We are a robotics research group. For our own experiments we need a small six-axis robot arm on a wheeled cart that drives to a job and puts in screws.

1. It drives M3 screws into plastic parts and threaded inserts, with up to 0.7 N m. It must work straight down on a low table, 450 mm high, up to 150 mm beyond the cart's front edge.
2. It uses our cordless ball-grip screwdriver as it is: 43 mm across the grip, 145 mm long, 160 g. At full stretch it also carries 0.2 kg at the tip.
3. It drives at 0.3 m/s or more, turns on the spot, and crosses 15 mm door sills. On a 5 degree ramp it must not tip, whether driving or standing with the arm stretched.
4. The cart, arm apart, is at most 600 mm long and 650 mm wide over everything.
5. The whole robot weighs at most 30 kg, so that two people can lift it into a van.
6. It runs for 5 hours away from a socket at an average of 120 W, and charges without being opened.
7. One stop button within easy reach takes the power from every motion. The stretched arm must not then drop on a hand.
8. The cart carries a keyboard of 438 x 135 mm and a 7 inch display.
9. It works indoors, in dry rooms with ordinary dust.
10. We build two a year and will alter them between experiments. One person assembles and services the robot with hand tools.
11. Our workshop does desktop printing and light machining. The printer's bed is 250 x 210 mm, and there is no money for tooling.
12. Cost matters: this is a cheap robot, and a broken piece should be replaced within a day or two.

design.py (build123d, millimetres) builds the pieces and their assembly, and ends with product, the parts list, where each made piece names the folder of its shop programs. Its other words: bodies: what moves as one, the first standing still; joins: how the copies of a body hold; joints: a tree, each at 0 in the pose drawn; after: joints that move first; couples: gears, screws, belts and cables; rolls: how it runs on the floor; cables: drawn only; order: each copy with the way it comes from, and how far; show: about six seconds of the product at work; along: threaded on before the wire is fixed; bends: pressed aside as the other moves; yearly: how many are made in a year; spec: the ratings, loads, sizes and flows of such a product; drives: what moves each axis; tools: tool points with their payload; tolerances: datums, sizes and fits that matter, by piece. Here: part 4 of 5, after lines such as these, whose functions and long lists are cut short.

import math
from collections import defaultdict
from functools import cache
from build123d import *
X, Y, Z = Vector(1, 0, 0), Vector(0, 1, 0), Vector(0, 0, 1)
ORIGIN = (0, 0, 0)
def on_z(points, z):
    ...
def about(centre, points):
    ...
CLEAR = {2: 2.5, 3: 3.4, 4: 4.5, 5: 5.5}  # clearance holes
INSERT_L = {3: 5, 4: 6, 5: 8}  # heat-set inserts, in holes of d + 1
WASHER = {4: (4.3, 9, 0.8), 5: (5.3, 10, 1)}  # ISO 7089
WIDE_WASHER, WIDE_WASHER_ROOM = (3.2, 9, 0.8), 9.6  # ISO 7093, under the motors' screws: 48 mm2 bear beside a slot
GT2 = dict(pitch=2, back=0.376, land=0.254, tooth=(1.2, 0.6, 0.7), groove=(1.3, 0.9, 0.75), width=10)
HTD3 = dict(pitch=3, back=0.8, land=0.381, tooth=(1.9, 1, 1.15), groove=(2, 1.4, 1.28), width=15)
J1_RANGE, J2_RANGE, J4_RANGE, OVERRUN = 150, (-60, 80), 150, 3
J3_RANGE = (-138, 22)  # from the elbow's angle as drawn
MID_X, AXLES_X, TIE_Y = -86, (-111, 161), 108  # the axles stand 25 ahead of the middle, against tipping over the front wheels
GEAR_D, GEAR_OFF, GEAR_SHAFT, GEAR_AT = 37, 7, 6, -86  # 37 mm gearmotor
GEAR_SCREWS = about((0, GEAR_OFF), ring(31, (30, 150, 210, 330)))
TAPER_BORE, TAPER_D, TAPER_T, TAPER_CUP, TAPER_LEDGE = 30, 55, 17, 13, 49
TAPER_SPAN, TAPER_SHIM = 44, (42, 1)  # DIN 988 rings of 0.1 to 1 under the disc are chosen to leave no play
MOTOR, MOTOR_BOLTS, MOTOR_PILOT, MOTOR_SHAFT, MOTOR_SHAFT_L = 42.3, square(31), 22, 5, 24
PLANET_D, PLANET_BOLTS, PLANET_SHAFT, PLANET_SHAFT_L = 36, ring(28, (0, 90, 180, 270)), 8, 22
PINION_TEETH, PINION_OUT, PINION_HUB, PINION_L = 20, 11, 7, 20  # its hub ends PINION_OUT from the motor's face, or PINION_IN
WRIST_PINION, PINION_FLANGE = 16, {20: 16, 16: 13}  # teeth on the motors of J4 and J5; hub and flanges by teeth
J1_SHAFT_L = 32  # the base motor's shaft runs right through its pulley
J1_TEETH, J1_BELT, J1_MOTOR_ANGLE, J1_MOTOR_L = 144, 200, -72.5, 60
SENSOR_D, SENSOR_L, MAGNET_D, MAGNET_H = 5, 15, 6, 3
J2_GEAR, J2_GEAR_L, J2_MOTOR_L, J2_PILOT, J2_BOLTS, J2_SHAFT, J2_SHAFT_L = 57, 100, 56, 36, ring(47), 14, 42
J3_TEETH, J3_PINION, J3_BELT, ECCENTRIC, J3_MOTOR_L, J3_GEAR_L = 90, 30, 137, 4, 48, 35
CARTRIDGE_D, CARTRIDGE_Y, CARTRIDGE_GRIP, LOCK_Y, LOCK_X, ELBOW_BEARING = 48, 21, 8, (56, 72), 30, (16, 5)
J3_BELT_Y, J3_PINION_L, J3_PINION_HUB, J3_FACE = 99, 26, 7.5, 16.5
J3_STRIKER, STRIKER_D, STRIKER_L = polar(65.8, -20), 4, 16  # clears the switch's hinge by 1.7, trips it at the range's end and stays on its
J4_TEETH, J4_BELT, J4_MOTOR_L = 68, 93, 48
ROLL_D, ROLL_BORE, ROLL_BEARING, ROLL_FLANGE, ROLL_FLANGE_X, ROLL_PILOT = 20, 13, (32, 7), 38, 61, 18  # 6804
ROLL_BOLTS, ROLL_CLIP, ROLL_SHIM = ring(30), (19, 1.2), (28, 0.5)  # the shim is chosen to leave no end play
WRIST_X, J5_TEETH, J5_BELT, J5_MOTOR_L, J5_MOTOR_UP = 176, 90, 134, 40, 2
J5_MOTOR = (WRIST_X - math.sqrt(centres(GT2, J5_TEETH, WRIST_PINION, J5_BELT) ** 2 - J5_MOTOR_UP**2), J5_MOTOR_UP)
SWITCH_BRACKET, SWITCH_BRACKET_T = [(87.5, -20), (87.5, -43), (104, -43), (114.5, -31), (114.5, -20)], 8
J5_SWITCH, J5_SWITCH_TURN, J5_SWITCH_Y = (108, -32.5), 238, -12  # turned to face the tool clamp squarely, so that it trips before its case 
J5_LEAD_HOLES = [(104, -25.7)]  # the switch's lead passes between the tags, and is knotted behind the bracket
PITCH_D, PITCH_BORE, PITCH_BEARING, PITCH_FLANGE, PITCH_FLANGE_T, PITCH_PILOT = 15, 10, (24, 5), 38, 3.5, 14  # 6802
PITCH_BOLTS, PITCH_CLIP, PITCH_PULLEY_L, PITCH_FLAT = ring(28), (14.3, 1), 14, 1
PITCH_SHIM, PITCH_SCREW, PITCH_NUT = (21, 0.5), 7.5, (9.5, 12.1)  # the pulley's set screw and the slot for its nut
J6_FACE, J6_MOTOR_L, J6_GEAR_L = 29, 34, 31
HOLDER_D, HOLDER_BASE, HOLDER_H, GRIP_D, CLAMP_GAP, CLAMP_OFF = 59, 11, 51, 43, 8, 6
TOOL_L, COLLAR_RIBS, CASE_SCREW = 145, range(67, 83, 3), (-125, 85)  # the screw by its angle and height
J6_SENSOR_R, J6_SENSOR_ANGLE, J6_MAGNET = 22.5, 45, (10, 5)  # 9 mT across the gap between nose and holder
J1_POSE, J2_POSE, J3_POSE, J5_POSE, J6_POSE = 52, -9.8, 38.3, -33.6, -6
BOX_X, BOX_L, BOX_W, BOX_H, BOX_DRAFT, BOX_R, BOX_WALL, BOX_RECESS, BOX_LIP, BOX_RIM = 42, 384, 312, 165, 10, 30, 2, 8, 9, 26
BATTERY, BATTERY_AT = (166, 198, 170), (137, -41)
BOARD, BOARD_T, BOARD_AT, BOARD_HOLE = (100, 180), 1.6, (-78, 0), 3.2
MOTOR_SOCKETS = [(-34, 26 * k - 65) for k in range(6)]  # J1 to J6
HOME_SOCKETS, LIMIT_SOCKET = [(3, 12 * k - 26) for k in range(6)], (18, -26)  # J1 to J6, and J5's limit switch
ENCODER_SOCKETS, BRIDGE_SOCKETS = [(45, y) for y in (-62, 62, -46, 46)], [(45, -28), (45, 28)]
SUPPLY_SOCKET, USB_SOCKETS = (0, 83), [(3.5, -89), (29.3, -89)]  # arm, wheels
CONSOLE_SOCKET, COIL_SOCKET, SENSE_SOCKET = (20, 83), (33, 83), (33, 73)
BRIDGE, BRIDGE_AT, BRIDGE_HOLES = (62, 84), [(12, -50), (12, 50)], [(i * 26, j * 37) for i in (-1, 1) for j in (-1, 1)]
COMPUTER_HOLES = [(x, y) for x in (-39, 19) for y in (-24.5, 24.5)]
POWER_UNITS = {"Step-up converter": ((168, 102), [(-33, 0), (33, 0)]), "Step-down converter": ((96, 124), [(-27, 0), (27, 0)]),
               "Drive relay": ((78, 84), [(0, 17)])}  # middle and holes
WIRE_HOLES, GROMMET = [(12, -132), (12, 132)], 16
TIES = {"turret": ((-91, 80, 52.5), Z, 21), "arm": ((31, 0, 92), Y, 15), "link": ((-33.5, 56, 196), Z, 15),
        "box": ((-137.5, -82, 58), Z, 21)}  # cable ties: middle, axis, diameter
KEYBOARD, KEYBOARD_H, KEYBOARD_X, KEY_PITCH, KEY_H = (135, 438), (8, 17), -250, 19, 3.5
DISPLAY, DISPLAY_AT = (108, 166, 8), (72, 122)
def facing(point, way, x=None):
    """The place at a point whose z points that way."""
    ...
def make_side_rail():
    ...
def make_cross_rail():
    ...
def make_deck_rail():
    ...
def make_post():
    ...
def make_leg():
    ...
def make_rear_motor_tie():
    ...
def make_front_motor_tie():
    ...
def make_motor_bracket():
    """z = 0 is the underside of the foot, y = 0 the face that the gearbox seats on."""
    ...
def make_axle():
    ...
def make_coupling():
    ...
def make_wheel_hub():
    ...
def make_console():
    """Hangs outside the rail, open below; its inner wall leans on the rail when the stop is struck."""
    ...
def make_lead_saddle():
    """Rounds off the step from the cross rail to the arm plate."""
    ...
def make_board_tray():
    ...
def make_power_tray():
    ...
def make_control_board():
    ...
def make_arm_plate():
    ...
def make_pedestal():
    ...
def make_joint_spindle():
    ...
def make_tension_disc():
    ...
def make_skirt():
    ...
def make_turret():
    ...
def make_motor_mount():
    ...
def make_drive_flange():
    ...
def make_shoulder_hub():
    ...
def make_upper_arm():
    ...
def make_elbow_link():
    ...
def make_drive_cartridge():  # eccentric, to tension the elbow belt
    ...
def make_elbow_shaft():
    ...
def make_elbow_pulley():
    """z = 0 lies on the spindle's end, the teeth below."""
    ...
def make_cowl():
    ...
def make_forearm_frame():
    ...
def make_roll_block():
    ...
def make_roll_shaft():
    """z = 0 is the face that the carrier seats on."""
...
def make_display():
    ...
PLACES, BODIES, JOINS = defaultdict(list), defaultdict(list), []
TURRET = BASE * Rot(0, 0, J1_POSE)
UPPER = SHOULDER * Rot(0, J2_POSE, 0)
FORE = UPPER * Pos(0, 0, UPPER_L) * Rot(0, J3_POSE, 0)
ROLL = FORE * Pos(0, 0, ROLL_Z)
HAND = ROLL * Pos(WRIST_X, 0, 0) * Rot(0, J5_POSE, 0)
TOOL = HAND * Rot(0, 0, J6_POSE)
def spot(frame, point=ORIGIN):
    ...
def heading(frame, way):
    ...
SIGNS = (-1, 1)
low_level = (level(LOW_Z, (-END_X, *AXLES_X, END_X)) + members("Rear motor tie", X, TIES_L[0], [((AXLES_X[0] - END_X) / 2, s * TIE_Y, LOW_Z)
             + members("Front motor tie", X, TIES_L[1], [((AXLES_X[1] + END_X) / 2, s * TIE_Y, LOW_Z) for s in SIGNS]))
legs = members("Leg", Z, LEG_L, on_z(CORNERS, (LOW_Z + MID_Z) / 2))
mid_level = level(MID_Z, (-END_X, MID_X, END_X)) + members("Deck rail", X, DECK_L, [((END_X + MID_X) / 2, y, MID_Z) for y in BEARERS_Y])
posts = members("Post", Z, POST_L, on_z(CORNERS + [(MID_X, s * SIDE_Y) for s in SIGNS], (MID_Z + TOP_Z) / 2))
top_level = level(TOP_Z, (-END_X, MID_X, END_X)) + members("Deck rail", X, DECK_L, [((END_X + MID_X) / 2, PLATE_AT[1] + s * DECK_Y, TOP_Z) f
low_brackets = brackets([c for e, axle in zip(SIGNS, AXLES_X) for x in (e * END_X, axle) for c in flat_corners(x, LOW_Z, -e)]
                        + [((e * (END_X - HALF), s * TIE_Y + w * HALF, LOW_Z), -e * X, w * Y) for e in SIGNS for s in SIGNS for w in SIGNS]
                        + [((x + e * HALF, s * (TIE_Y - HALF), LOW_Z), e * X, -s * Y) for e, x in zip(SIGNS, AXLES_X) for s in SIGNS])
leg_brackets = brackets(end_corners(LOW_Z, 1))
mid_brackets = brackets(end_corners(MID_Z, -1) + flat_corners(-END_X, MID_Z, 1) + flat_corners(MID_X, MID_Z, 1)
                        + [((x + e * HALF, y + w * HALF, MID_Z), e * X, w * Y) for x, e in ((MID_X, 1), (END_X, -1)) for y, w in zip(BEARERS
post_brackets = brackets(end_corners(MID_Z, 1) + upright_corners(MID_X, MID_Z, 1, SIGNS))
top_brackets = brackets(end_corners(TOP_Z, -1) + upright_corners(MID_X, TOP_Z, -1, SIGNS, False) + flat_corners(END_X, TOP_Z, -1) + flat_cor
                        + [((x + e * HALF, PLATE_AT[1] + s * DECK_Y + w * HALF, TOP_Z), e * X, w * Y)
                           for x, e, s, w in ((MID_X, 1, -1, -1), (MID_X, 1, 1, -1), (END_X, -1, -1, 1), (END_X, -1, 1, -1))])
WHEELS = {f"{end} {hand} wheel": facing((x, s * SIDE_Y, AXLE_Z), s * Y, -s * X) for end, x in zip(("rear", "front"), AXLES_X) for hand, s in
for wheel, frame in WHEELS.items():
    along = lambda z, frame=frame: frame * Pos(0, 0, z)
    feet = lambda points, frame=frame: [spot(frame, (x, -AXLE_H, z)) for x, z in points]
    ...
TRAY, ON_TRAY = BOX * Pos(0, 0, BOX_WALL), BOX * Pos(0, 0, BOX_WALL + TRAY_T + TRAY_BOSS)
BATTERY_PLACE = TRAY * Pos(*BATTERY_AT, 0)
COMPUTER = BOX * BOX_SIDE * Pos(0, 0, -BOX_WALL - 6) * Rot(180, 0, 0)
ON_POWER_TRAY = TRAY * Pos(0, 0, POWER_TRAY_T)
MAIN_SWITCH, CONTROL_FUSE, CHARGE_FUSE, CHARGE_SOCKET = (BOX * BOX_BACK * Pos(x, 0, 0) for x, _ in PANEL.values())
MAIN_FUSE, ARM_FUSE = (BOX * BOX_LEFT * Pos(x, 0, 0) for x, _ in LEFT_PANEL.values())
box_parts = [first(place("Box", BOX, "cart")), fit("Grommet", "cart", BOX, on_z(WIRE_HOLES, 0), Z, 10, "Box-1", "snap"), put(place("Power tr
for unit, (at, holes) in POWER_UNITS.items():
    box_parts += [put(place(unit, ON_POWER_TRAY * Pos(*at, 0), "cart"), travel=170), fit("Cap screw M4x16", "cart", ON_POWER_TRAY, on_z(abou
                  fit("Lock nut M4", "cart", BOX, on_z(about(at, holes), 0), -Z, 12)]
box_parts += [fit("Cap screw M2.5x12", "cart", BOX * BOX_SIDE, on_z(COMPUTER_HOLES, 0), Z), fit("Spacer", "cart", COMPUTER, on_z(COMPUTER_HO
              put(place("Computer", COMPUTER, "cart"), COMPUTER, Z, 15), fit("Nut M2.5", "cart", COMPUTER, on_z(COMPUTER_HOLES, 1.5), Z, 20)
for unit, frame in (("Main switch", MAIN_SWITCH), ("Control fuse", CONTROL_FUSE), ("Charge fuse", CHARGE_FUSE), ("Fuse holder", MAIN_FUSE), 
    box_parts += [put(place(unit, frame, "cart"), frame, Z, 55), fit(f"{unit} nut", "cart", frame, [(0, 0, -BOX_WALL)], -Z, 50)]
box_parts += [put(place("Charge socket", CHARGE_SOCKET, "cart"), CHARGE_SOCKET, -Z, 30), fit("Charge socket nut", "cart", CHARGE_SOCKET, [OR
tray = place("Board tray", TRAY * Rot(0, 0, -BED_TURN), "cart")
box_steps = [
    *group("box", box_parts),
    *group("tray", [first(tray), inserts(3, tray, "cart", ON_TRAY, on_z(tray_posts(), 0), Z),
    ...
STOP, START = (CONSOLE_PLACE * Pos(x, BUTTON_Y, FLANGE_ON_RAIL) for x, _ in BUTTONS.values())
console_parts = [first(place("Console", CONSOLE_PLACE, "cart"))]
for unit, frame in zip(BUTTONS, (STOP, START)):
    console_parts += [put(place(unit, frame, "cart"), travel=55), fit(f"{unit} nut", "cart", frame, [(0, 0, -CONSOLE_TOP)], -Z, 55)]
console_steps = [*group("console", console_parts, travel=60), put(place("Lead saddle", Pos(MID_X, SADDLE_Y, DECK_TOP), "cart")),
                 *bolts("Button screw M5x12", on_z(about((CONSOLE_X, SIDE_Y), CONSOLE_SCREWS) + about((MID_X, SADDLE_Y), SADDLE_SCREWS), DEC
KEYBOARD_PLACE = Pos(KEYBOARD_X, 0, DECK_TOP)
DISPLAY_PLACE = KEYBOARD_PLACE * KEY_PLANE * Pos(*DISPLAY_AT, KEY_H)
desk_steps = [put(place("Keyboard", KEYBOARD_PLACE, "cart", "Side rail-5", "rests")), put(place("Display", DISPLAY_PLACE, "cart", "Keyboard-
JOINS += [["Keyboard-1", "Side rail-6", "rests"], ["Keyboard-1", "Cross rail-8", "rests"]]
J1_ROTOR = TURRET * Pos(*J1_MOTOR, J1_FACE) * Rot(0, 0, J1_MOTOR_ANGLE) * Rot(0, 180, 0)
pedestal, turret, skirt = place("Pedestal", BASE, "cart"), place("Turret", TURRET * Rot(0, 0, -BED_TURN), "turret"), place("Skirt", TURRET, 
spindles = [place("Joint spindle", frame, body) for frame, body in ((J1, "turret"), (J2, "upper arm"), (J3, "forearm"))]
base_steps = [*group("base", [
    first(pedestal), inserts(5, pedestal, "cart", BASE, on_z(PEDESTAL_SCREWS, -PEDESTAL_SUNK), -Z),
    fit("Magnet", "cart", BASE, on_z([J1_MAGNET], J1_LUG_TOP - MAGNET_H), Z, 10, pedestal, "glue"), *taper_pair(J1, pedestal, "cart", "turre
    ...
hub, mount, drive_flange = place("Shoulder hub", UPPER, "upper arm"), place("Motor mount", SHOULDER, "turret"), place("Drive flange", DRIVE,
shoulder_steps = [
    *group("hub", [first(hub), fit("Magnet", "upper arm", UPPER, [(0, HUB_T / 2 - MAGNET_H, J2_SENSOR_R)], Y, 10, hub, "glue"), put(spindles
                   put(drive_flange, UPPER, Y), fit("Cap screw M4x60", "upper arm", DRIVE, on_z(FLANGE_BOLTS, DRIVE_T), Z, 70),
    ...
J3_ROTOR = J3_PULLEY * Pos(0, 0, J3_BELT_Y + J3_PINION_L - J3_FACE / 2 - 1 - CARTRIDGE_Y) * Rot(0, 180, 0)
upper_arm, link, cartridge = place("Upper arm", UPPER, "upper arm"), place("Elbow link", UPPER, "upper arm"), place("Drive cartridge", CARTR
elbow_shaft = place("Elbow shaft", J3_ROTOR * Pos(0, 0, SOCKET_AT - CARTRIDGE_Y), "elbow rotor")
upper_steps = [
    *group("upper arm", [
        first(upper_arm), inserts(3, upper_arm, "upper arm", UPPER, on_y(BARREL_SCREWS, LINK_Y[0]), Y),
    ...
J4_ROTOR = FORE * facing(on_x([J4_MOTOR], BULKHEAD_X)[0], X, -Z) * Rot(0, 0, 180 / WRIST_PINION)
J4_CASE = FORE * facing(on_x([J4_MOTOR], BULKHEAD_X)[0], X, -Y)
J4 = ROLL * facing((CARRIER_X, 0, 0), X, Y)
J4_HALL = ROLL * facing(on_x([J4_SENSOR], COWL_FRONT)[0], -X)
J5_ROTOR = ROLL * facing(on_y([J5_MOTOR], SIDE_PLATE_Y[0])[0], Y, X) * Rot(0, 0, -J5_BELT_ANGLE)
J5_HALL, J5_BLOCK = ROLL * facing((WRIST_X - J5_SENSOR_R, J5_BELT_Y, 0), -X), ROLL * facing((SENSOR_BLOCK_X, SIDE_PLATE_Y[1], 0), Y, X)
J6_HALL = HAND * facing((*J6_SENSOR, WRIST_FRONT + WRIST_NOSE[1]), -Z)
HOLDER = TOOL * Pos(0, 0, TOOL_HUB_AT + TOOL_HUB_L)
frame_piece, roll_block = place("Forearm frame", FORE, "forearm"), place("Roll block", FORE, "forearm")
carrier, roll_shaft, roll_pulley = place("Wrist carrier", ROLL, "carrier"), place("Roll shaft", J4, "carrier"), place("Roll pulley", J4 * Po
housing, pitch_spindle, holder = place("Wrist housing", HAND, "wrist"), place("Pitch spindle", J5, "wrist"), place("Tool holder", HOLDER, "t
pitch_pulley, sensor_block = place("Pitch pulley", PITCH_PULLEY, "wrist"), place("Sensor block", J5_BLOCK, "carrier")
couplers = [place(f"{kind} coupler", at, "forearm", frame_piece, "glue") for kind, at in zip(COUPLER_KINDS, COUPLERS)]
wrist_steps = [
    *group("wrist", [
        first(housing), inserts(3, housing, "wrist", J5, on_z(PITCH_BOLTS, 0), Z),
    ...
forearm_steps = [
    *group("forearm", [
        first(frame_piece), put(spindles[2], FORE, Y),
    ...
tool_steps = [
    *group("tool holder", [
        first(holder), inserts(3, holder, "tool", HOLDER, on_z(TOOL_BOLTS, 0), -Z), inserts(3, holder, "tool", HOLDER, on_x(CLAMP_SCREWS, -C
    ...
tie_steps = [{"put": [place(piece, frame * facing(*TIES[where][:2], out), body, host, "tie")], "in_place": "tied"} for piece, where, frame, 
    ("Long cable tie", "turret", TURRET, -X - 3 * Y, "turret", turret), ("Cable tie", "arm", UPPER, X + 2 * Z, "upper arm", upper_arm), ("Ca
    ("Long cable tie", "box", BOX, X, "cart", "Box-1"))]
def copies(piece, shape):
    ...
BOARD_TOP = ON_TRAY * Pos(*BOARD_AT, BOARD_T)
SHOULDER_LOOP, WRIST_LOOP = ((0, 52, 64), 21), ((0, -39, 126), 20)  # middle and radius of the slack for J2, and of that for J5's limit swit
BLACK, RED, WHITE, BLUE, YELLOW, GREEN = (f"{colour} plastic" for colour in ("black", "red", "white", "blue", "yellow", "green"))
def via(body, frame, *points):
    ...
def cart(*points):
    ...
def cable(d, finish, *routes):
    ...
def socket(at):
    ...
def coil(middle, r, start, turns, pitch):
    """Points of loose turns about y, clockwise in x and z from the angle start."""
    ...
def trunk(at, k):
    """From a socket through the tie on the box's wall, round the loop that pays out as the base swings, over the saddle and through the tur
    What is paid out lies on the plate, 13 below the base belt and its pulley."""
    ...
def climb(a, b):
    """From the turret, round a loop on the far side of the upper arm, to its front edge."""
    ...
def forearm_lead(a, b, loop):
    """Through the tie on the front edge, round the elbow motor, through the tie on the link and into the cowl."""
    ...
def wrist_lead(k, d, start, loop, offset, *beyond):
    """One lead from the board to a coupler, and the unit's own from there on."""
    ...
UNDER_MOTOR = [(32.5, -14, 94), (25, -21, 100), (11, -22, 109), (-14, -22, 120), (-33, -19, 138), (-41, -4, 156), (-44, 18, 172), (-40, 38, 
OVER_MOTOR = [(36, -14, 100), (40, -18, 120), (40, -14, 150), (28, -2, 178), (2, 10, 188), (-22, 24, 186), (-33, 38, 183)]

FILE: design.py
cable(1.4, RED, trunk(HOME_SOCKETS[2], 1), climb(9, 0), via("upper arm", UPPER, (34, 26, 106), (40, 36, 135), (39, 44, 175), (34, 46, 205), (29, 43.2, 215), (22, 42.4, 217.5), (14.8, 41.2, 215.6)))
# Forearm
cable(3.5, BLACK, trunk(MOTOR_SOCKETS[3], 3), climb(-2, 0), forearm_lead(-1.8, -1.8, UNDER_MOTOR), via("forearm", FORE, (4, 0, -53)),
      via("forearm", J4_CASE, *[(0, MOTOR / 2 + y, z - J4_MOTOR_L) for y, z in ((21, 7.5), (13, 4.75), (8, 4.75))]))
wrist_lead(0, 2, trunk(HOME_SOCKETS[3], 4) + climb(2, 3.6), OVER_MOTOR, (1.8, 1.8),
           via("forearm", FORE, (-15, 16, 26), (-2, 19, 44), (9, 19, 59), (18, 19, 61), (40, 19, 61)), via("forearm", J4_HALL, (0, 0, SENSOR_L)))
# Wrist: these leads pass through the roll shaft, those of J6 also through the pitch spindle
wrist_lead(1, 3, trunk(MOTOR_SOCKETS[4], 6) + climb(2, 0), UNDER_MOTOR, (-1.8, 1.8), via("forearm", FORE, (-17, 4, 26), (-9, 3, 39), (2, 3, 45)),
           via("carrier", ROLL, (20, 3, 2.4), (55, 3, 2.4), (64, 3, 2.4), (71.5, 0.5, 2.4), (J5_MOTOR[0] - MOTOR / 2, -6, 2.4)))
wrist_lead(2, 3, trunk(MOTOR_SOCKETS[5], 7) + climb(-2, 3.6), OVER_MOTOR, (1.8, -1.8), via("forearm", FORE, (-17, -4, 25), (-9, -3, 37), (2, -3, 42)),
           via("carrier", ROLL, (20, -3, -1), (55, -3, -1), (64, -3, -1), (71, 0, -1), (74, 7, -1), (74, 20, 0.5), (74, 44, 1), (82, 63, 1), (110, 72, 1), (150, 82, 1), (170, 79, 1)),
           via("wrist", HAND, (0, 64, 0), (0, 50, 1.5), (0, 33, 2.3), (0, 26, -0.6), (0, 23.2, -7.5), (0, 23.2, -20), (0, MOTOR / 2 + 1.5, -32)))
wrist_lead(3, 2, trunk(HOME_SOCKETS[5], 5) + climb(5, 3.6), OVER_MOTOR, (1.2, -4.6), via("forearm", FORE, (-15, -10, 24), (-7, -2, 35), (3, 0.5, 39)),
           via("carrier", ROLL, (20, 0.5, -4), (55, 0.5, -4), (65, 0.5, -4), (71.5, 2.5, -3.4), (74, 8, -2.8), (74, 20, -2.5), (74, 44, -2), (82, 63, -2), (110, 72, -2), (150, 82, -2), (171, 79, -2)),
           via("wrist", HAND, (1.5, 64, -2), (2.3, 50, -1), (2.4, 33, -0.6), (2.8, 25, 0), (5, 20.6, 2.5), (9, 19.2, 5.5), (13.5, 17.2, 10)), via("wrist", J6_HALL, (0, 0, SENSOR_L + 4), (0, 0, SENSOR_L)))
wrist_lead(4, 2, trunk(HOME_SOCKETS[4], 12) + climb(5.2, 0.6), OVER_MOTOR, (1.2, 4.2), via("forearm", FORE, (-16, -13, 26), (-7, -5, 40), (2, 0, 47)),
           via("carrier", ROLL, (20, 1.5, 4.9), (55, 1.5, 4.9), (65, 1.5, 4.9), (71.5, 3.5, 4.6), (74, 9, 4), (74, 20, 4), (74, 44, 4), (82, 61, 4), (100, 66, 4), (115, 59, 2.5)),
           via("carrier", J5_HALL, (0, 0, SENSOR_L + 6), (0, 0, SENSOR_L)))
# The lead of J5's limit switch is held by the arm's tie, and from there has 520 for a way of 400 at most, round the rolled carrier with the elbow open.
knot = lambda dx, y: (J5_LEAD_HOLES[0][0] + dx, J5_SWITCH_Y + y, J5_LEAD_HOLES[0][1])
cable(1.4, WHITE, trunk(LIMIT_SOCKET, 2), via("turret", TURRET, (-82, 62, 135), (-75, 50, 158)), climb(6, -3)[2:],
      via("upper arm", UPPER, (35, 14, 95), (35.5, 0, 95), (38, -6, 102)), via("upper arm", UPPER * Pos(0, 10, 0) * Rot(0, 0, 90), *coil(*WRIST_LOOP, 225, 2.875, -3)),
      via("upper arm", UPPER, (54, -2, 114), (70, -2, 128), (89, -4, 150), (102, -14, 184)),
      via("carrier", ROLL, (120, -32, -38), (110, -31, -27), knot(0, -10), knot(0, 0), knot(0, SWITCH_BRACKET_T), knot(5, 14), knot(14, 10), (119, -11, -23), (113, -17, -21), (106, -17, -22)))

# Power, from the battery's posts
MINUS, PLUS = ((BATTERY_PLACE * Pos(*p, BATTERY[2] + 4)).position for p in BATTERY_POSTS)
RELAY, STEP_UP, STEP_DOWN = (ON_POWER_TRAY * Pos(*POWER_UNITS[u][0], h) for u, h in (("Drive relay", 30), ("Step-up converter", 32), ("Step-down converter", 18)))
BRIDGES = [ON_TRAY * Pos(*at, 14) for at in BRIDGE_AT]


def post(frame, x, y, rise=22):
    """A wire's last stretch, down onto a terminal."""
    return via("cart", frame, (x, y, rise), (x, y, rise / 2), (x, y, 0))


def behind(frame, depth, x, y=0):
    return via("cart", frame, *[(x, y, -depth - z) for z in (20, 10, 0)])


def wire(d, finish, start, points, end):
    cable(d, finish, start[::-1], cart(*points), end)


wire(4, RED, cart(PLUS + Y * 30, PLUS + Y * 18, PLUS + Y * 8), [(104, 76, 334), (120, 84, 306)], behind(MAIN_FUSE, 42, -2.5))
wire(4, BLACK, cart(MINUS + X * 30, MINUS + X * 18, MINUS + X * 8), [(150, -90, 345), (160, 0, 345), (166, 80, 344), (198, 122, 325), (204, 126, 275), (190, 100, 240)], post(STEP_UP, 16, -12))
wire(4, RED, behind(MAIN_FUSE, 42, 2.5), [(100, 84, 284), (30, 80, 274), (-60, 72, 274)], behind(MAIN_SWITCH, 30, -2.5, 2))
wire(4, RED, behind(MAIN_SWITCH, 30, 2.5, -2), [(-55, 64, 264), (25, 66, 252), (66, 74, 240)], post(RELAY, -6, -12))
wire(3, RED, post(RELAY, 6, -8.5), [(100, 72, 238), (135, 76, 240)], post(STEP_UP, -16, -24))  # from the relay's switched side, as the wheel drivers are fed
wire(3, RED, behind(MAIN_SWITCH, 30, 2.5, 2.5), [(-87, 54, 282)], behind(CONTROL_FUSE, 34, -2.5, 2))
wire(2, RED, behind(CONTROL_FUSE, 34, 2.5, 2), [(-76, 42, 286), (-40, 70, 286), (40, 104, 250), (72, 114, 228)], post(STEP_DOWN, -16, -8))
wire(1.6, RED, behind(CONTROL_FUSE, 34, 0, -2.5), [(-70, 44, 266), (-50, 62, 240)], socket(SENSE_SOCKET)[::-1])
wire(3, RED, behind(MAIN_SWITCH, 30, -2.5, -2), [(-82, 62, 256), (-72, 32, 258)], behind(CHARGE_FUSE, 42, -2.5))
wire(3, RED, behind(CHARGE_FUSE, 42, 2.5), [(-76, -1, 276), (-88, -13, 275)], behind(CHARGE_SOCKET, 15.5, -5.5))

wire(3, BLACK, behind(CHARGE_SOCKET, 15.5, 5.5), [(-96, -18, 250), (-50, 14, 240), (20, 56, 272), (110, 84, 268), (176, 82, 250)], post(STEP_UP, 18, -22))
wire(2, BLACK, post(STEP_UP, 10, -4), [(150, 108, 234), (120, 116, 224)], post(STEP_DOWN, 14, -8))
# Stop circuit: both contacts of each button, and the drive relay's coil
for colour, start, end, j in ((RED, behind(STOP, 47, -5), -2.5, -2), (YELLOW, behind(STOP, 47, 5), 0, 0), (BLUE, behind(START, 30, 3), 2.5, 2)):
    wire(1.6, colour, start, [(-50 + j, 232, 316), (-46 + j, 208, 338), (-46 + j, 176, 344), (-48 + j, 146, 330), (-56 + j, 104, 260)], socket(about(CONSOLE_SOCKET, [(end, 0)])[0])[::-1])
wire(1.6, YELLOW, behind(STOP, 47, 5, 3), [(-62, 247, 314), (-48, 246, 326)], behind(START, 30, -3))
for colour, j in ((RED, -1), (BLACK, 1)):
    wire(1.6, colour, socket(about(COIL_SOCKET, [(1.25 * j, 0)])[0])[::-1], [(-20, 88 + j, 232), (52, 90 + j, 240)], post(RELAY, 5 * j, 4))
for k, bridge in enumerate(BRIDGES):
    y = BRIDGE_AT[k][1]
    wire(3, RED, post(RELAY, 9 - 6 * k, -5), [(66, 76, 238 - 4 * k), (44, 62, 236 - 4 * k), (38, y + 20, 230)][:3 - k], post(bridge, 23, 3))
    wire(3, BLACK, post(STEP_UP, 2 - 6 * k, -14), [(140, 84, 250), (80, 70, 252 - 4 * k), (44, 62, 246 - 4 * k), (38, y + 18, 236)][:4 - k], post(bridge, 23, -3))
    wire(2.5, WHITE, socket(BRIDGE_SOCKETS[k])[::-1], [(-22, (y + BRIDGE_SOCKETS[k][1]) / 2, 222)], post(bridge * Pos(0, 0, -4), -24.5, 0))
wire(2.5, RED, post(STEP_UP, -4, 24), [(180, 130, 252), (190, 118, 278), (178, 98, 288), (164, 97, 289)], behind(ARM_FUSE, 34, -2.5))
for k, (colour, start) in enumerate(((RED, behind(ARM_FUSE, 34, 2.5)), (BLACK, post(STEP_UP, -10, 24)))):
    x, y = SUPPLY_SOCKET[0] + 5.08 * (k - 0.5), SUPPLY_SOCKET[1]
    route = [(146, 97, 280), (134, 104, 258), (112, 124, 242), (20, 128, 226)] if colour == RED else [(120, 130, 242), (20, 132, 226)]
    wire(2.5, colour, start, [*route, (-56, 122 + 4 * k, 200)], via("cart", BOARD_TOP, (x, y + 22, 6), (x, y + 12, 4), (x, y, 1)))
wire(3, BLACK, post(STEP_DOWN, -12, 8), [(60, 120, 236), (28, 40, 258), (14, -60, 234), (-50, -115, 226), (-82, -136, 225)], via("cart", COMPUTER, (-31, 38, 3), (-31, 28, 1.5)))

# Computer
usb = lambda y, z: via("cart", COMPUTER, (64, y, z + 3), (53, y, z), (42, y, z))
for k, (x, edge) in enumerate(USB_SOCKETS):
    wire(3.5, BLACK, via("cart", BOARD_TOP, *[(x, edge - y, z) for y, z in ((24, 12), (12, 4), (0, 1.5))]), [(-58 + 24 * k, -120, 218 - 4 * k), (-10 + 8 * k, -112, 236 - 6 * k), (22 + 5 * k, -122, 258)], usb(0, 12 - 7 * k))
wire(3.5, BLACK, via("cart", KEYBOARD_PLACE, *[(KEYBOARD[0] + x, -100, z) for x, z in ((11, -4), (7, 5), (0, 8))]), [(-104, -102, 355), (-70, -112, 338), (0, -112, 318), (26, -122, 302)], usb(-18, 12))
wire(3.5, BLACK, via("cart", DISPLAY_PLACE, *[(DISPLAY[0] / 2 + x, -50, z) for x, z in ((18, -6), (10, 2), (0, 4))]), [(-104, 72, 380), (-98, 60, 345), (-30, 6, 322), (24, -70, 302), (32, -118, 292)], usb(-18, 5))

# Wheels
for k, frame in enumerate(WHEELS.values()):
    s, e = SIGNS[k % 2], SIGNS[k // 2]
    x, y = WIRE_HOLES[k % 2]
    for d, colour, j in ((2, YELLOW, -1), (2.5, BLACK, 0), (2, BLUE, 1)):
        start = post(BRIDGES[k % 2], 23, s * (17 + 5 * e + 2 * j)) if j else socket(ENCODER_SOCKETS[k])[::-1]
        route = [(x + 2.5 * e + 8 * abs(j), s * 106, 218 + 3 * j), *[(x + 2 * e, y + 2.6 * j, z) for z in (196, 172, 156)], (x + 40 * e, s * 105 + 3 * j, 128)]
        if k == 2 and j:  # spare length, hung over the front rail
            route += [(190, -85 + 3 * j, 128), (222, -72 + 3 * j, 140), (228, -66 + 3 * j, 156), (228, -58 + 3 * j, 172), (238, -36 + 3 * j, 182 + j), (254, 2 + 3 * j, 170), (257, 24 + 3 * j, 136),
                      (252, -10, 110 - 9 * j), (215, -40, 112 - 3 * j)]
        wire(d, colour, start, route + [(AXLES_X[k // 2] + e * (26 if k == 2 and j else -26), s * (40 + 3 * j), 116)], post(frame * facing((0, GEAR_OFF + 15, GEAR_AT - 90 + 3 * j), Y), 0, 0, 14))


if __name__ == "__main__":
    assembly = Compound(children=[
        *copies("Side rail", make_side_rail()),  # Side rail
        *copies("Cross rail", make_cross_rail()),  # Cross rail
        *copies("Deck rail", make_deck_rail()),  # Deck rail
        *copies("Post", make_post()),  # Post
        *copies("Leg", make_leg()),  # Leg
        *copies("Rear motor tie", make_rear_motor_tie()),  # Rear motor tie
        *copies("Front motor tie", make_front_motor_tie()),  # Front motor tie
        *copies("Motor bracket", make_motor_bracket()),  # Motor bracket
        *copies("Axle", make_axle()),  # Axle
        *copies("Coupling", make_coupling()),  # Coupling
        *copies("Wheel hub", make_wheel_hub()),  # Wheel hub
        *copies("Board tray", make_board_tray()),  # Board tray
        *copies("Power tray", make_power_tray()),  # Power tray
        *copies("Console", make_console()),  # Console
        *copies("Lead saddle", make_lead_saddle()),  # Lead saddle
        *copies("Control board", make_control_board()),  # Control board
        *copies("Arm plate", make_arm_plate()),  # Arm plate
        *copies("Pedestal", make_pedestal()),  # Pedestal
        *copies("Joint spindle", make_joint_spindle()),  # Joint spindle
        *copies("Tension disc", make_tension_disc()),  # Tension disc
        *copies("Skirt", make_skirt()),  # Skirt
        *copies("Turret", make_turret()),  # Turret
        *copies("Motor mount", make_motor_mount()),  # Motor mount
        *copies("Drive flange", make_drive_flange()),  # Drive flange
        *copies("Shoulder hub", make_shoulder_hub()),  # Shoulder hub
        *copies("Upper arm", make_upper_arm()),  # Upper arm
        *copies("Elbow link", make_elbow_link()),  # Elbow link
        *copies("Drive cartridge", make_drive_cartridge()),  # Drive cartridge
        *copies("Elbow shaft", make_elbow_shaft()),  # Elbow shaft
        *copies("Elbow pulley", make_elbow_pulley()),  # Elbow pulley
        *copies("Forearm frame", make_forearm_frame()),  # Forearm frame
        *copies("Roll block", make_roll_block()),  # Roll block
        *copies("Cowl", make_cowl()),  # Cowl
        *copies("Roll shaft", make_roll_shaft()),  # Roll shaft
        *copies("Roll pulley", make_roll_pulley()),  # Roll pulley
        *copies("Wrist carrier", make_wrist_carrier()),  # Wrist carrier
        *copies("Sensor block", make_sensor_block()),  # Sensor block
        *copies("Pitch spindle", make_pitch_spindle()),  # Pitch spindle
        *copies("Pitch pulley", make_pitch_pulley()),  # Pitch pulley
        *copies("Wrist housing", make_wrist_housing()),  # Wrist housing
        *copies("Wrist cover", make_wrist_cover()),  # Wrist cover
        *copies("Tool hub", make_tool_hub()),  # Tool hub
        *copies("Tool holder", make_tool_holder()),  # Tool holder
        *copies("Tool clamp", make_tool_clamp()),  # Tool clamp
        *copies("Corner bracket", make_corner_bracket()),  # Corner bracket
        *copies("Slot nut M5", make_slot_nut(5)),  # Slot nut M5
        *copies("Slot nut M3", make_slot_nut(3)),  # Slot nut M3
        *copies("Wheel motor", make_gearmotor()),  # Wheel motor
        *copies("Wheel motor shaft", make_motor_shaft(GEAR_SHAFT, 21, 12.9, 12)),  # Wheel motor shaft
        *copies("Pillow block", make_pillow_housing()),  # Pillow block
        *copies("Pillow block ring", make_pillow_ring()),  # Pillow block ring
        *copies("Rim", make_rim()),  # Rim
        *copies("Tyre", make_tyre()),  # Tyre
        *copies("Box", make_box()),  # Box
        *copies("Battery", make_battery()),  # Battery
        *copies("Keyboard", make_keyboard()),  # Keyboard
        *copies("Display", make_display()),  # Display
        *copies("Step-up converter", make_module((74, 74), POWER_UNITS["Step-up converter"][1], CLEAR[4], 3, [((-27, 27), (-35, 35), 32)])),  # Step-up converter
        *copies("Step-down converter", make_module((62, 34), POWER_UNITS["Step-down converter"][1], CLEAR[4], 3, [((-22, 22), (-16, 16), 18)])),  # Step-down converter
        *copies("Drive relay", make_module((28, 44), POWER_UNITS["Drive relay"][1], CLEAR[4], 3, [((-13, 13), (-19, 8), 30)])),  # Drive relay
        *copies("Wheel driver", make_module(BRIDGE, BRIDGE_HOLES, BOARD_HOLE, BOARD_T, [((-10, 10), (-30, 30), 8), ((18, 28), (-26, 26), 14), ((-28, -21), (-14, 14), 10)])),  # Wheel driver
        *copies("Computer", make_module((85, 56), COMPUTER_HOLES, 2.75, 1.5, [((25, 42), (-25, -11), 16), ((25, 42), (-7, 7), 16), ((25, 42), (10, 26), 14), ((-33, 13), (-27, -22), 9), ((-20, -5), (-6, 9), 8)])),  # Computer
        *copies("Stop button", make_panel_switch(22, 47, [(29.5, 0), (29.5, 11), (20, 11), (20, 20), (40, 20), (40, 32), (26, 39), (0, 39)])),  # Stop button
        *copies("Stop button nut", make_tube(22, 29, 0, 6)),  # Stop button nut
        *copies("Start button", make_panel_switch(16, 30, [(20, 0), (20, 4), (14, 4), (14, 3), (0, 3)])),  # Start button
        *copies("Start button nut", make_nut(16, 19, 3)),  # Start button nut
        *copies("Main switch", make_panel_switch(12, 30, [(18, 0), (18, 3), (11, 3), (11, 9), (4, 9), (6, 26), (0, 27)])),  # Main switch
        *copies("Main switch nut", make_nut(12, 15, 2.5)),  # Main switch nut
        *copies("Control fuse", make_fuse_holder(34)),  # Control fuse
        *copies("Control fuse nut", make_nut(12, 15, 2.5)),  # Control fuse nut
        *copies("Charge fuse", make_fuse_holder(42)),  # Charge fuse
        *copies("Charge fuse nut", make_nut(12, 15, 2.5)),  # Charge fuse nut
        *copies("Fuse holder", make_fuse_holder(42)),  # Fuse holder
        *copies("Fuse holder nut", make_nut(12, 15, 2.5)),  # Fuse holder nut
        *copies("Arm fuse", make_fuse_holder(34)),  # Arm fuse
        *copies("Arm fuse nut", make_nut(12, 15, 2.5)),  # Arm fuse nut
        *copies("Charge socket", make_charge_socket()),  # Charge socket
        *copies("Charge socket nut", make_nut(20, 23, 2)),  # Charge socket nut
        *copies("Dowel pin", make_dowel()),  # Dowel pin
        *copies("Lock nut M3", make_lock_nut(3, 5.5, 2.4, 4)),  # Lock nut M3
        *copies("Lock nut M4", make_lock_nut(4, 7, 3.2, 5)),  # Lock nut M4
        *copies("Washer M4", make_tube(*WASHER[4][:2], 0, WASHER[4][2])),  # Washer M4
        *copies("Washer M5", make_tube(*WASHER[5][:2], 0, WASHER[5][2])),  # Washer M5
        *copies("Wide washer M3", make_tube(*WIDE_WASHER[:2], 0, WIDE_WASHER[2])),  # Wide washer M3
        *copies("Shim 30", make_tube(TAPER_BORE, TAPER_SHIM[0], 0, TAPER_SHIM[1])),  # Shim 30
        *copies("Shim 20", make_tube(ROLL_D, ROLL_SHIM[0], 0, ROLL_SHIM[1])),  # Shim 20
        *copies("Shim 15", make_tube(PITCH_D, PITCH_SHIM[0], 0, PITCH_SHIM[1])),  # Shim 15
        *copies("Spacer", make_tube(2.7, 5, 0, 6)),  # Spacer
        *copies("Base motor", make_stepper(J1_MOTOR_L, socket=True)),  # Base motor
        *copies("Base motor shaft", make_motor_shaft(MOTOR_SHAFT, J1_SHAFT_L, J1_MOTOR_L, 24)),  # Base motor shaft
        *copies("Base motor case screws", make_case_screws()),  # Base motor case screws
        *copies("Base motor plug", make_motor_plug()),  # Base motor plug
        *copies("Elbow motor", make_stepper(J3_MOTOR_L, J3_GEAR_L, socket=True)),  # Elbow motor
        *copies("Elbow motor shaft", make_motor_shaft(PLANET_SHAFT, PLANET_SHAFT_L, J3_MOTOR_L + J3_GEAR_L)),  # Elbow motor shaft
        *copies("Elbow motor case screws", make_case_screws()),  # Elbow motor case screws
        *copies("Elbow motor plug", make_motor_plug()),  # Elbow motor plug
        *copies("Roll motor", make_stepper(J4_MOTOR_L, socket=True)),  # Roll motor
        *copies("Roll motor shaft", make_motor_shaft(MOTOR_SHAFT, MOTOR_SHAFT_L, J4_MOTOR_L)),  # Roll motor shaft
        *copies("Roll motor case screws", make_case_screws()),  # Roll motor case screws
        *copies("Roll motor plug", make_motor_plug()),  # Roll motor plug
        *copies("Pitch motor", make_stepper(J5_MOTOR_L)),  # Pitch motor
        *copies("Pitch motor shaft", make_motor_shaft(MOTOR_SHAFT, MOTOR_SHAFT_L, J5_MOTOR_L)),  # Pitch motor shaft
        *copies("Pitch motor case screws", make_case_screws()),  # Pitch motor case screws
        *copies("Tool motor", make_stepper(J6_MOTOR_L, J6_GEAR_L)),  # Tool motor
        *copies("Tool motor shaft", make_motor_shaft(PLANET_SHAFT, PLANET_SHAFT_L, J6_MOTOR_L + J6_GEAR_L)),  # Tool motor shaft
        *copies("Tool motor case screws", make_case_screws()),  # Tool motor case screws
        *copies("Shoulder gearbox", make_shoulder_gearbox()),  # Shoulder gearbox
        *copies("Shoulder motor", make_shoulder_motor()),  # Shoulder motor
        *copies("Shoulder motor shaft", make_shoulder_shaft()),  # Shoulder motor shaft
        *copies("Shoulder motor plug", make_motor_plug(J2_GEAR)),  # Shoulder motor plug
        *copies("Key", make_key()),  # Key
        *copies("Motor pulley", make_motor_pulley(PINION_TEETH)),  # Motor pulley
        *copies("Small motor pulley", make_motor_pulley(WRIST_PINION)),  # Small motor pulley
        *copies("Elbow motor pulley", make_pinion(J3_PINION, HTD3, PLANET_SHAFT, 20, J3_PINION_HUB, 32, J3_PINION_L, 4)),  # Elbow motor pulley
        *copies("Base belt", make_belt(GT2, J1_TEETH, PINION_TEETH, J1_BELT)),  # Base belt
        *copies("Elbow belt", make_belt(HTD3, J3_TEETH, J3_PINION, J3_BELT)),  # Elbow belt
        *copies("Roll belt", make_belt(GT2, J4_TEETH, WRIST_PINION, J4_BELT)),  # Roll belt
        *copies("Pitch belt", make_belt(GT2, J5_TEETH, WRIST_PINION, J5_BELT)),  # Pitch belt
        *copies("Bearing 32006 outer ring", make_taper_cup()),  # Bearing 32006 outer ring
        *copies("Bearing 32006 inner ring", make_taper_cone()),  # Bearing 32006 inner ring
        *copies("Bearing 688 outer ring", make_ball_ring(PLANET_SHAFT, *ELBOW_BEARING, True)),  # Bearing 688 outer ring
        *copies("Bearing 688 inner ring", make_ball_ring(PLANET_SHAFT, *ELBOW_BEARING, False)),  # Bearing 688 inner ring
        *copies("Bearing 6804 outer ring", make_ball_ring(ROLL_D, *ROLL_BEARING, True)),  # Bearing 6804 outer ring
        *copies("Bearing 6804 inner ring", make_ball_ring(ROLL_D, *ROLL_BEARING, False)),  # Bearing 6804 inner ring
        *copies("Bearing 6802 outer ring", make_ball_ring(PITCH_D, *PITCH_BEARING, True)),  # Bearing 6802 outer ring
        *copies("Bearing 6802 inner ring", make_ball_ring(PITCH_D, *PITCH_BEARING, False)),  # Bearing 6802 inner ring
        *copies("Circlip 20", make_circlip(ROLL_CLIP)),  # Circlip 20
        *copies("Circlip 15", make_circlip(PITCH_CLIP)),  # Circlip 15
        *copies("Microswitch", make_microswitch()),  # Microswitch
        *copies("Microswitch lever", make_switch_lever()),  # Microswitch lever
        *copies("Microswitch tags", make_switch_tags()),  # Microswitch tags
        *copies("Cable tie", make_cable_tie(TIES["arm"][2])),  # Cable tie
        *copies("Long cable tie", make_cable_tie(TIES["turret"][2])),  # Long cable tie
        *copies("Grommet", make_grommet()),  # Grommet
        *copies("Lead coupler", make_lead_coupler("Lead")),  # Lead coupler
        *copies("Lead plug", make_lead_plug("Lead")),  # Lead plug
        *copies("Switch coupler", make_lead_coupler("Switch")),  # Switch coupler
        *copies("Switch plug", make_lead_plug("Switch")),  # Switch plug
        *copies("Hall switch", make_tube(0, SENSOR_D, 0, SENSOR_L)),  # Hall switch
        *copies("Magnet", make_tube(0, MAGNET_D, 0, MAGNET_H)),  # Magnet
        *copies("Large magnet", make_tube(0, J6_MAGNET[0], 0, J6_MAGNET[1])),  # Large magnet
        *copies("Striker pin", make_tube(0, STRIKER_D, 0, STRIKER_L)),  # Striker pin
        *copies("Screwdriver", make_screwdriver()),  # Screwdriver
        *copies("Black screw M3x30", make_cap_screw(3, 30)),  # Black screw M3x30
        *copies("Black screw M3x6", make_cap_screw(3, 6)),  # Black screw M3x6
        *copies("Black screw M3x8", make_cap_screw(3, 8)),  # Black screw M3x8
        *copies("Button screw M3x6", make_button_screw(3, 6)),  # Button screw M3x6
        *copies("Button screw M5x12", make_button_screw(5, 12)),  # Button screw M5x12
        *copies("Button screw M5x8", make_button_screw(5, 8)),  # Button screw M5x8
        *copies("Cap screw M2.5x12", make_cap_screw(2.5, 12)),  # Cap screw M2.5x12
        *copies("Cap screw M3x12", make_cap_screw(3, 12)),  # Cap screw M3x12
        *copies("Cap screw M3x16", make_cap_screw(3, 16)),  # Cap screw M3x16
        *copies("Cap screw M3x18", make_cap_screw(3, 18)),  # Cap screw M3x18
        *copies("Cap screw M3x20", make_cap_screw(3, 20)),  # Cap screw M3x20
        *copies("Cap screw M3x25", make_cap_screw(3, 25)),  # Cap screw M3x25
        *copies("Cap screw M3x50", make_cap_screw(3, 50)),  # Cap screw M3x50
        *copies("Cap screw M3x6", make_cap_screw(3, 6)),  # Cap screw M3x6
        *copies("Cap screw M4x10", make_cap_screw(4, 10)),  # Cap screw M4x10
        *copies("Cap screw M4x12", make_cap_screw(4, 12)),  # Cap screw M4x12
        *copies("Cap screw M4x16", make_cap_screw(4, 16)),  # Cap screw M4x16
        *copies("Cap screw M4x20", make_cap_screw(4, 20)),  # Cap screw M4x20
        *copies("Cap screw M4x60", make_cap_screw(4, 60)),  # Cap screw M4x60
        *copies("Cap screw M5x16", make_cap_screw(5, 16)),  # Cap screw M5x16
        *copies("Cap screw M5x30", make_cap_screw(5, 30)),  # Cap screw M5x30
        *copies("Insert M3", make_tube(3, 4, -INSERT_L[3], 0)),  # Insert M3
        *copies("Insert M4", make_tube(4, 5, -INSERT_L[4], 0)),  # Insert M4
        *copies("Insert M5", make_tube(5, 6, -INSERT_L[5], 0)),  # Insert M5
        *copies("Nut M2.5", make_nut(2.5, 5, 2)),  # Nut M2.5
        *copies("Nut M3", make_nut(3, 5.5, 2.4)),  # Nut M3
        *copies("Set screw M3x5", make_set_screw(3, 5)),  # Set screw M3x5
        *copies("Set screw M3x8", make_set_screw(3, 8)),  # Set screw M3x8
        *copies("Set screw M4x5", make_set_screw(4, 5)),  # Set screw M4x5
        *copies("Sunk screw M3x10", make_sunk_screw(10)),  # Sunk screw M3x10
        *copies("Sunk screw M3x8", make_sunk_screw(8)),  # Sunk screw M3x8
        *copies("Tapping screw 2.2x13", make_tapping_screw(2.2, 13)),  # Tapping screw 2.2x13
        *copies("Tapping screw 2.2x9.5", make_tapping_screw(2.2, 9.5)),  # Tapping screw 2.2x9.5
        *copies("Tapping screw 2.9x13", make_tapping_screw(2.9, 13)),  # Tapping screw 2.9x13
    ])


# ---------------------------------------------------------------- Product

PITCHES = {2.5: 0.45, 3: 0.5, 4: 0.7, 5: 0.8, 12: 0.75, 16: 1, 20: 1, 22: 1.5}


def threads(m, points, way, depth, male=False):
    return [{"male": male, "d": m, "pitch": PITCHES[m], "from": list(Vector(p)), "to": list(Vector(p) + way * depth)} for p in points]


def made(material, finish, names):
    return {name: {"folder": name.lower().replace(" ", "_"), "material": material, "finish": finish} for name in names}


def unit(name, parts):
    """The pieces of one bought unit: finish, material, grams and, if it has any, threads."""
    return {piece: {"bought": name, "finish": p[0], "material": p[1], "grams": p[2], **({"threads": p[3]} if p[3:] else {})} for piece, p in parts.items()}


def motor_unit(label, name, grams, geared=False):
    parts = {f"{label} motor": ("black paint", "steel", grams, threads(3, on_z(PLANET_BOLTS if geared else MOTOR_BOLTS, 0), -Z, 5)),
             f"{label} motor shaft": ("steel", "steel", 35 if geared else 10), f"{label} motor case screws": ("zinc steel", "steel", 1), f"{label} motor plug": ("white plastic", "PA6", 1)}
    return unit(name, {piece: p for piece, p in parts.items() if piece in PLACES})


def fuse_unit(piece, fuse, grams):
    return unit(f"panel fuse holder, 12 mm bush, with fuse {fuse}",
                {piece: ("black plastic", "PA6", grams, threads(12, [ORIGIN], -Z, 12, True)), f"{piece} nut": ("black plastic", "PA6", 1, threads(12, [ORIGIN], Z, 2.5))})


def standard(prefix, norm, finish):
    return {name: {"bought": f"{norm} {name.split()[-1]}", "finish": finish} for name in PLACES if name.startswith(prefix)}


PRINTS = ["Board tray", "Power tray", "Console", "Lead saddle", "Pedestal", "Tension disc", "Skirt", "Turret", "Motor mount", "Shoulder hub", "Upper arm", "Elbow link", "Drive cartridge", "Elbow pulley", "Forearm frame",
          "Roll block", "Cowl", "Roll pulley", "Wrist carrier", "Sensor block", "Pitch pulley", "Wrist housing", "Wrist cover", "Tool holder", "Tool clamp"]
PIECES = {
    **made("aluminium 6063-T6", "aluminium", ["Side rail", "Cross rail", "Deck rail", "Post", "Motor bracket"]),
    **made("aluminium 6063-T6", "black anodised aluminium", ["Leg", "Rear motor tie", "Front motor tie"]),
    **made("stainless steel 303", "stainless steel", ["Axle", "Elbow shaft"]),
    **made("aluminium 6061-T6", "aluminium", ["Coupling", "Wheel hub", "Joint spindle", "Drive flange", "Roll shaft", "Pitch spindle", "Tool hub"]),
    **made("PETG", "#262626 plastic", PRINTS),
    **made("PA12", "#262626 plastic", ["Arm plate"]),  # sintered, as it is larger than the filament printer's bed
    **made("FR4", "green plastic", ["Control board"]),
    **standard("Cap screw", "ISO4762", "stainless steel"), **standard("Black screw", "ISO4762", "blackened steel"), **standard("Button screw", "ISO7380", "stainless steel"),
    **standard("Sunk screw", "ISO10642", "blackened steel"), **standard("Set screw", "ISO4026", "blackened steel"), **standard("Tapping screw", "TAPPING", "zinc steel"),
    **standard("Nut", "ISO4032", "stainless steel"), **standard("Lock nut", "ISO10511", "stainless steel"), **standard("Washer", "ISO7089", "stainless steel"),
    **{f"Shim {d}": {"bought": f"shim ring {d} x {outer} x {t}, steel, DIN 988", "finish": "steel", "material": "steel", "grams": round(0.0062 * (outer**2 - d**2) * t, 1)}
       for d, (outer, t) in ((TAPER_BORE, TAPER_SHIM), (ROLL_D, ROLL_SHIM), (PITCH_D, PITCH_SHIM))},
    **{f"Insert M{m}": {"bought": f"INSERT M{m}x{length}", "finish": "brass"} for m, length in INSERT_L.items()},
    **{f"Bearing {size} {part} ring": {"bought": f"BEARING {size}"} for size in (688, 6802, 6804) for part in ("outer", "inner")},
    **unit("wide washer 3.2 x 9 x 0.8, ISO 7093", {"Wide washer M3": ("stainless steel", "stainless steel 304", 0.35)}),
    "Magnet": {"bought": "MAGNET 6x3"}, "Large magnet": {"bought": "MAGNET 10x5"}, "Striker pin": {"bought": "ISO2338 4x16"}, "Dowel pin": {"bought": "ISO2338 4x16"},
    **unit("taper roller bearing 32006, 30 x 55 x 17", {"Bearing 32006 outer ring": ("ground steel", "bearing steel 100Cr6", 56), "Bearing 32006 inner ring": ("ground steel", "bearing steel 100Cr6", 114)}),
    **unit("circlip for a 20 mm shaft, 1.2 thick", {"Circlip 20": ("blackened steel", "spring steel", 1.3)}),
    **unit("circlip for a 15 mm shaft, 1 thick", {"Circlip 15": ("blackened steel", "spring steel", 0.7)}),
    **unit("parallel key DIN6885 A 5 x 5 x 22, steel C45", {"Key": ("steel", "steel C45", 4)}),
    **unit("die-cast corner bracket 20 x 20 x 17 for profile 20", {"Corner bracket": ("aluminium", "aluminium A380", 6)}),

    **{k: v for m in (3, 5) for k, v in unit(f"slide-in T-slot nut for profile 20, slot 6, M{m}, steel", {f"Slot nut M{m}": ("zinc steel", "mild steel", 2, threads(m, [(0, 0, 1.3)], -Z, 4.4))}).items()},
    **unit("gear motor 37 mm with 555 can, 12 V, 60 rpm, 2 N m, two-channel encoder", {"Wheel motor": ("zinc steel", "steel", 300, threads(3, on_z(GEAR_SCREWS, 0), -Z, 4)), "Wheel motor shaft": ("steel", "steel", 7)}),
    **unit("pillow block bearing KP000, shaft 10, 18 high, bolts 53 apart", {"Pillow block": ("zinc", "zinc", 50), "Pillow block ring": ("steel", "bearing steel 100Cr6", 14, threads(3, [(0, 8, 8.4)], -Y, 3))}),
    **unit("off-road robot wheel 130 x 58, 12 mm hexagon", {"Rim": ("black plastic", "PA6", 45), "Tyre": ("black rubber", "rubber", 125)}),
    **unit("clear storage box 422 x 350 x 165, without its lid", {"Box": ("clear", "PP", 720)}),
    **unit("LiFePO4 battery 12.8 V 50 Ah with protection board and thermistor", {"Battery": ("#24282e plastic", "ABS", 5250)}),
    **unit("USB keyboard 5 V 0.5 W", {"Keyboard": ("black plastic", "ABS", 450)}),
    **unit("7 inch display 5 V 2.5 W, lying face down", {"Display": ("dark grey paint", "aluminium", 250)}),
    **unit("step-up converter 12 V to 24 V 10 A 240 W, potted", {"Step-up converter": ("aluminium", "aluminium", 280)}),
    **unit("step-down converter 12 V to 5 V 5 A 25 W, potted", {"Step-down converter": ("black plastic", "ABS", 45)}),
    **unit("power relay 40 A, coil 12 V 1.8 W with diode", {"Drive relay": ("black plastic", "PA6", 35)}),
    **unit("dual H-bridge motor driver module 12 V, 2 x 10 A", {"Wheel driver": ("#1c2a50 plastic", "FR4", 45)}),
    **unit("single-board computer 85 x 56, 5 V 7 W, with heat sink", {"Computer": ("green plastic", "FR4", 50)}),
    **unit("nylon spacer 2.7 x 5 x 6", {"Spacer": ("white plastic", "PA6", 0.1)}),
    **unit("latching mushroom stop button, 22 mm, 1 NC, 10 A", {"Stop button": ("red plastic", "PA6", 45, threads(22, [ORIGIN], -Z, 12, True)), "Stop button nut": ("grey plastic", "PA6", 4, threads(22, [ORIGIN], Z, 6))}),
    **unit("push button, 16 mm, flush, 1 NO, 3 A", {"Start button": ("green plastic", "PA6", 8, threads(16, [ORIGIN], -Z, 12, True)), "Start button nut": ("grey plastic", "PA6", 1, threads(16, [ORIGIN], Z, 3))}),
    **unit("toggle switch 12 V 50 A, 12 mm bush", {"Main switch": ("chrome", "brass", 35, threads(12, [ORIGIN], -Z, 12, True)), "Main switch nut": ("chrome", "brass", 2, threads(12, [ORIGIN], Z, 2.5))}),
    **fuse_unit("Fuse holder", "6.3 x 32, 30 A 32 V", 12), **fuse_unit("Charge fuse", "6.3 x 32, 15 A", 9),
    **fuse_unit("Control fuse", "5 x 20, 5 A", 6), **fuse_unit("Arm fuse", "5 x 20, 5 A, quick-acting", 6),
    **unit("round charging socket for a panel, bush M20 x 1, 2 sunk sleeve contacts, 20 A", {
        "Charge socket": ("nickel", "zinc", 19, threads(20, [(0, 0, -BOX_WALL)], Z, 13, True)), "Charge socket nut": ("nickel", "brass", 2.4, threads(20, [ORIGIN], Z, 2))}),
    **motor_unit("Base", "NEMA stepper motor 17, 42 x 60, D shaft 5, 32 long, 0.65 N m, 2 A, with plug lead", 450),
    **motor_unit("Elbow", "NEMA stepper motor 17, 42 x 48, 0.45 N m, 1.7 A, with planetary gearbox 14:1, 3 N m, D shaft 8, with plug lead", 530, True),
    **motor_unit("Roll", "NEMA stepper motor 17, 42 x 48, D shaft 5, 0.55 N m, 2 A, with plug lead", 340),
    **motor_unit("Pitch", "NEMA stepper motor 17, 42 x 40, D shaft 5, 0.42 N m, 1.5 A", 260),
    **motor_unit("Tool", "NEMA stepper motor 17, 42 x 34, 0.26 N m, 0.4 A, with planetary gearbox 5.2:1, 1.2 N m, D shaft 8", 340, True),
    **unit("NEMA stepper motor 23, 57 x 56, 1.2 N m, 2 A, with planetary gearbox 47:1, 25 N m, keyed shaft 14, with plug lead", {
        "Shoulder gearbox": ("aluminium", "steel", 1100, threads(5, on_z(J2_BOLTS, 0), -Z, 10)), "Shoulder motor": ("dark grey paint", "steel", 700), "Shoulder motor shaft": ("steel", "steel", 85),
        "Shoulder motor plug": ("white plastic", "PA6", 1)}),
    **unit("timing pulley GT2, 20 teeth, 10 mm belt, bore 5", {"Motor pulley": ("aluminium", "aluminium 6061", 7, threads(3, [(0, 8, PINION_HUB / 2)], -Y, 5.5))}),
    **unit("timing pulley GT2, 16 teeth, 10 mm belt, bore 5", {"Small motor pulley": ("aluminium", "aluminium 6061", 4, threads(3, [(0, 6.5, PINION_HUB / 2)], -Y, 4))}),
    **unit("timing pulley HTD 3M, 30 teeth, 15 mm belt, bore 8", {"Elbow motor pulley": ("aluminium", "aluminium 6061", 32, threads(4, [(0, 10, J3_PINION_HUB / 2)], -Y, 6))}),
    **{piece: {"bought": f"timing belt round-tooth {form['pitch']} mm, {form['width']} wide, endless, {count * form['pitch']} long, {count} teeth", "material": "rubber", "finish": "black rubber",
               "grams": round(count * form["pitch"] ** 2 * form["width"] / 1600, 1), "flexible": True}
       for piece, form, count in (("Base belt", GT2, J1_BELT), ("Elbow belt", HTD3, J3_BELT), ("Roll belt", GT2, J4_BELT), ("Pitch belt", GT2, J5_BELT))},
    **unit("lever microswitch 20 x 10, 5 A", {"Microswitch": ("black plastic", "PBT", 1.3), "Microswitch lever": ("stainless steel", "stainless steel 301", 0.15), "Microswitch tags": ("tin", "brass", 0.25)}),
    **unit("cable tie 2.5 x 100, black", {"Cable tie": ("black plastic", "PA6", 0.2)}), **unit("cable tie 2.5 x 160, black", {"Long cable tie": ("black plastic", "PA6", 0.3)}),
    **unit("grommet 16 x 12 for a 2 mm wall", {"Grommet": ("black rubber", "rubber", 1.4)}),
    **unit("wire-to-wire socket, 1.25 mm pitch, 4 ways, keyed, 1.5 A", {"Lead coupler": ("black plastic", "PA6", 0.4)}),
    **unit("crimp plug, 1.25 mm pitch, 4 ways, keyed, with friction lock, 1.5 A", {"Lead plug": ("white plastic", "PA6", 0.2)}),
    **unit("wire-to-wire socket, 1.25 mm pitch, 3 ways, keyed, 1.5 A", {"Switch coupler": ("black plastic", "PA6", 0.35)}),
    **unit("crimp plug, 1.25 mm pitch, 3 ways, keyed, with friction lock, 1.5 A", {"Switch plug": ("white plastic", "PA6", 0.15)}),
    **unit("Hall switch in a 5 x 15 barrel, 3.3 V, 4 mT, open collector, with lead", {"Hall switch": ("black plastic", "PBT", 2)}),
    **unit("cordless ball-grip screwdriver 3.6 V, 1/4 inch chuck", {"Screwdriver": ("#262626 plastic", "ABS", 160)}),
}
for piece in ("Microswitch lever", "Cable tie", "Long cable tie", "Grommet", "Circlip 15", "Circlip 20"):
    PIECES[piece]["flexible"] = True


def hinge(name, on, moves, frame, axis, reach=None):
    return {"name": name, "type": "hinge", "on": on, "moves": moves, "at": spot(frame), "axis": heading(frame, axis), **({"range": reach} if reach else {})}


def drive(joint, label, rated, peak, speed):
    return {"joint": joint, "by": [f"{label} motor-1", f"{label} motor shaft-1"], "rated": rated, "peak": peak, "speed": speed, "brake": False}


product = {
    "name": "Mobile manipulator: printed six-axis arm on a four-wheel cart",
    "yearly": 2,
    "pieces": PIECES,
    "bodies": dict(BODIES),
    "joins": JOINS,
    # Ranges are each axis's own; the controller keeps out of those combinations in which the tool meets the arm or the cart.
    "joints": [
        hinge("base", "cart", "turret", TURRET, Z, [-J1_RANGE - J1_POSE, J1_RANGE - J1_POSE]),
        hinge("shoulder", "turret", "upper arm", UPPER, Y, [end - J2_POSE for end in J2_RANGE]),
        hinge("elbow", "upper arm", "forearm", FORE, Y, list(J3_RANGE)),
        hinge("forearm roll", "forearm", "carrier", J4, Z, [-J4_RANGE, J4_RANGE]),
        hinge("pitch", "carrier", "wrist", HAND, Y, [-1, 245]),
        {**hinge("tool", "wrist", "tool", TOOL, Z), "after": {"pitch": 45}},  # no lead passes J6: it turns without end, once the lugs are clear of the carrier
        hinge("base rotor", "turret", "base rotor", J1_ROTOR, -Z),
        hinge("elbow rotor", "upper arm", "elbow rotor", J3_ROTOR, Z),
        hinge("roll rotor", "forearm", "roll rotor", J4_ROTOR, Z),
        hinge("pitch rotor", "carrier", "pitch rotor", J5_ROTOR, Z),
        *[hinge(wheel, "cart", wheel, Pos(frame.position), Y) for wheel, frame in WHEELS.items()]],
    "couples": [
        {"follows": "base rotor", "drive": "base", "between": ["Motor pulley-1", "Pedestal-1"], "belt": "Base belt-1"},
        {"follows": "elbow rotor", "drive": "elbow", "between": ["Elbow motor pulley-1", "Elbow pulley-1"], "belt": "Elbow belt-1"},
        {"follows": "roll rotor", "drive": "forearm roll", "between": ["Small motor pulley-2", "Roll pulley-1"], "belt": "Roll belt-1"},
        {"follows": "pitch rotor", "drive": "pitch", "between": ["Small motor pulley-1", "Pitch pulley-1"], "belt": "Pitch belt-1"}],
    # Rated is half and peak 0.7 of the holding torque, times the ratio and the gearbox's efficiency (0.73 at J2, 0.81 at J3, 0.9 at J6);
    # at J3 the belt's pull of 135 N limits the first and the gearbox the second. Ratios: 7.2, 47, 42, 4.25, 5.625 and 5.2.
    "drives": [drive("base", "Base", 2.3, 3.2, 45), {**drive("shoulder", "Shoulder", 20, 28, 30), "by": ["Shoulder gearbox-1", "Shoulder motor shaft-1"]}, drive("elbow", "Elbow", 5.8, 9, 45),
               drive("forearm roll", "Roll", 1.16, 1.6, 60), drive("pitch", "Pitch", 1.18, 1.65, 60), drive("tool", "Tool", 0.6, 0.85, 120),
               *[{"joint": wheel, "by": [f"Wheel motor-{k}", f"Wheel motor shaft-{k}"], "rated": 2, "peak": 3.5, "speed": 360} for k, wheel in enumerate(WHEELS, 1)]],
    "tools": [{"on": "Screwdriver-1", "at": spot(HOLDER, (0, 0, HOLDER_BASE + TOOL_L)), "payload_kg": 0.2}],
    "rolls": {"along": [1, 0, 0], "wheels": [[wheel, f"Tyre-{k}"] for k, wheel in enumerate(WHEELS, 1)]},
    "bends": [["Microswitch lever-1", "Striker pin-2"], ["Microswitch lever-2", "Tool clamp-1"]],
    "tolerances": {"together": [["Shoulder hub", "Drive flange"], ["Forearm frame", "Joint spindle"]]},
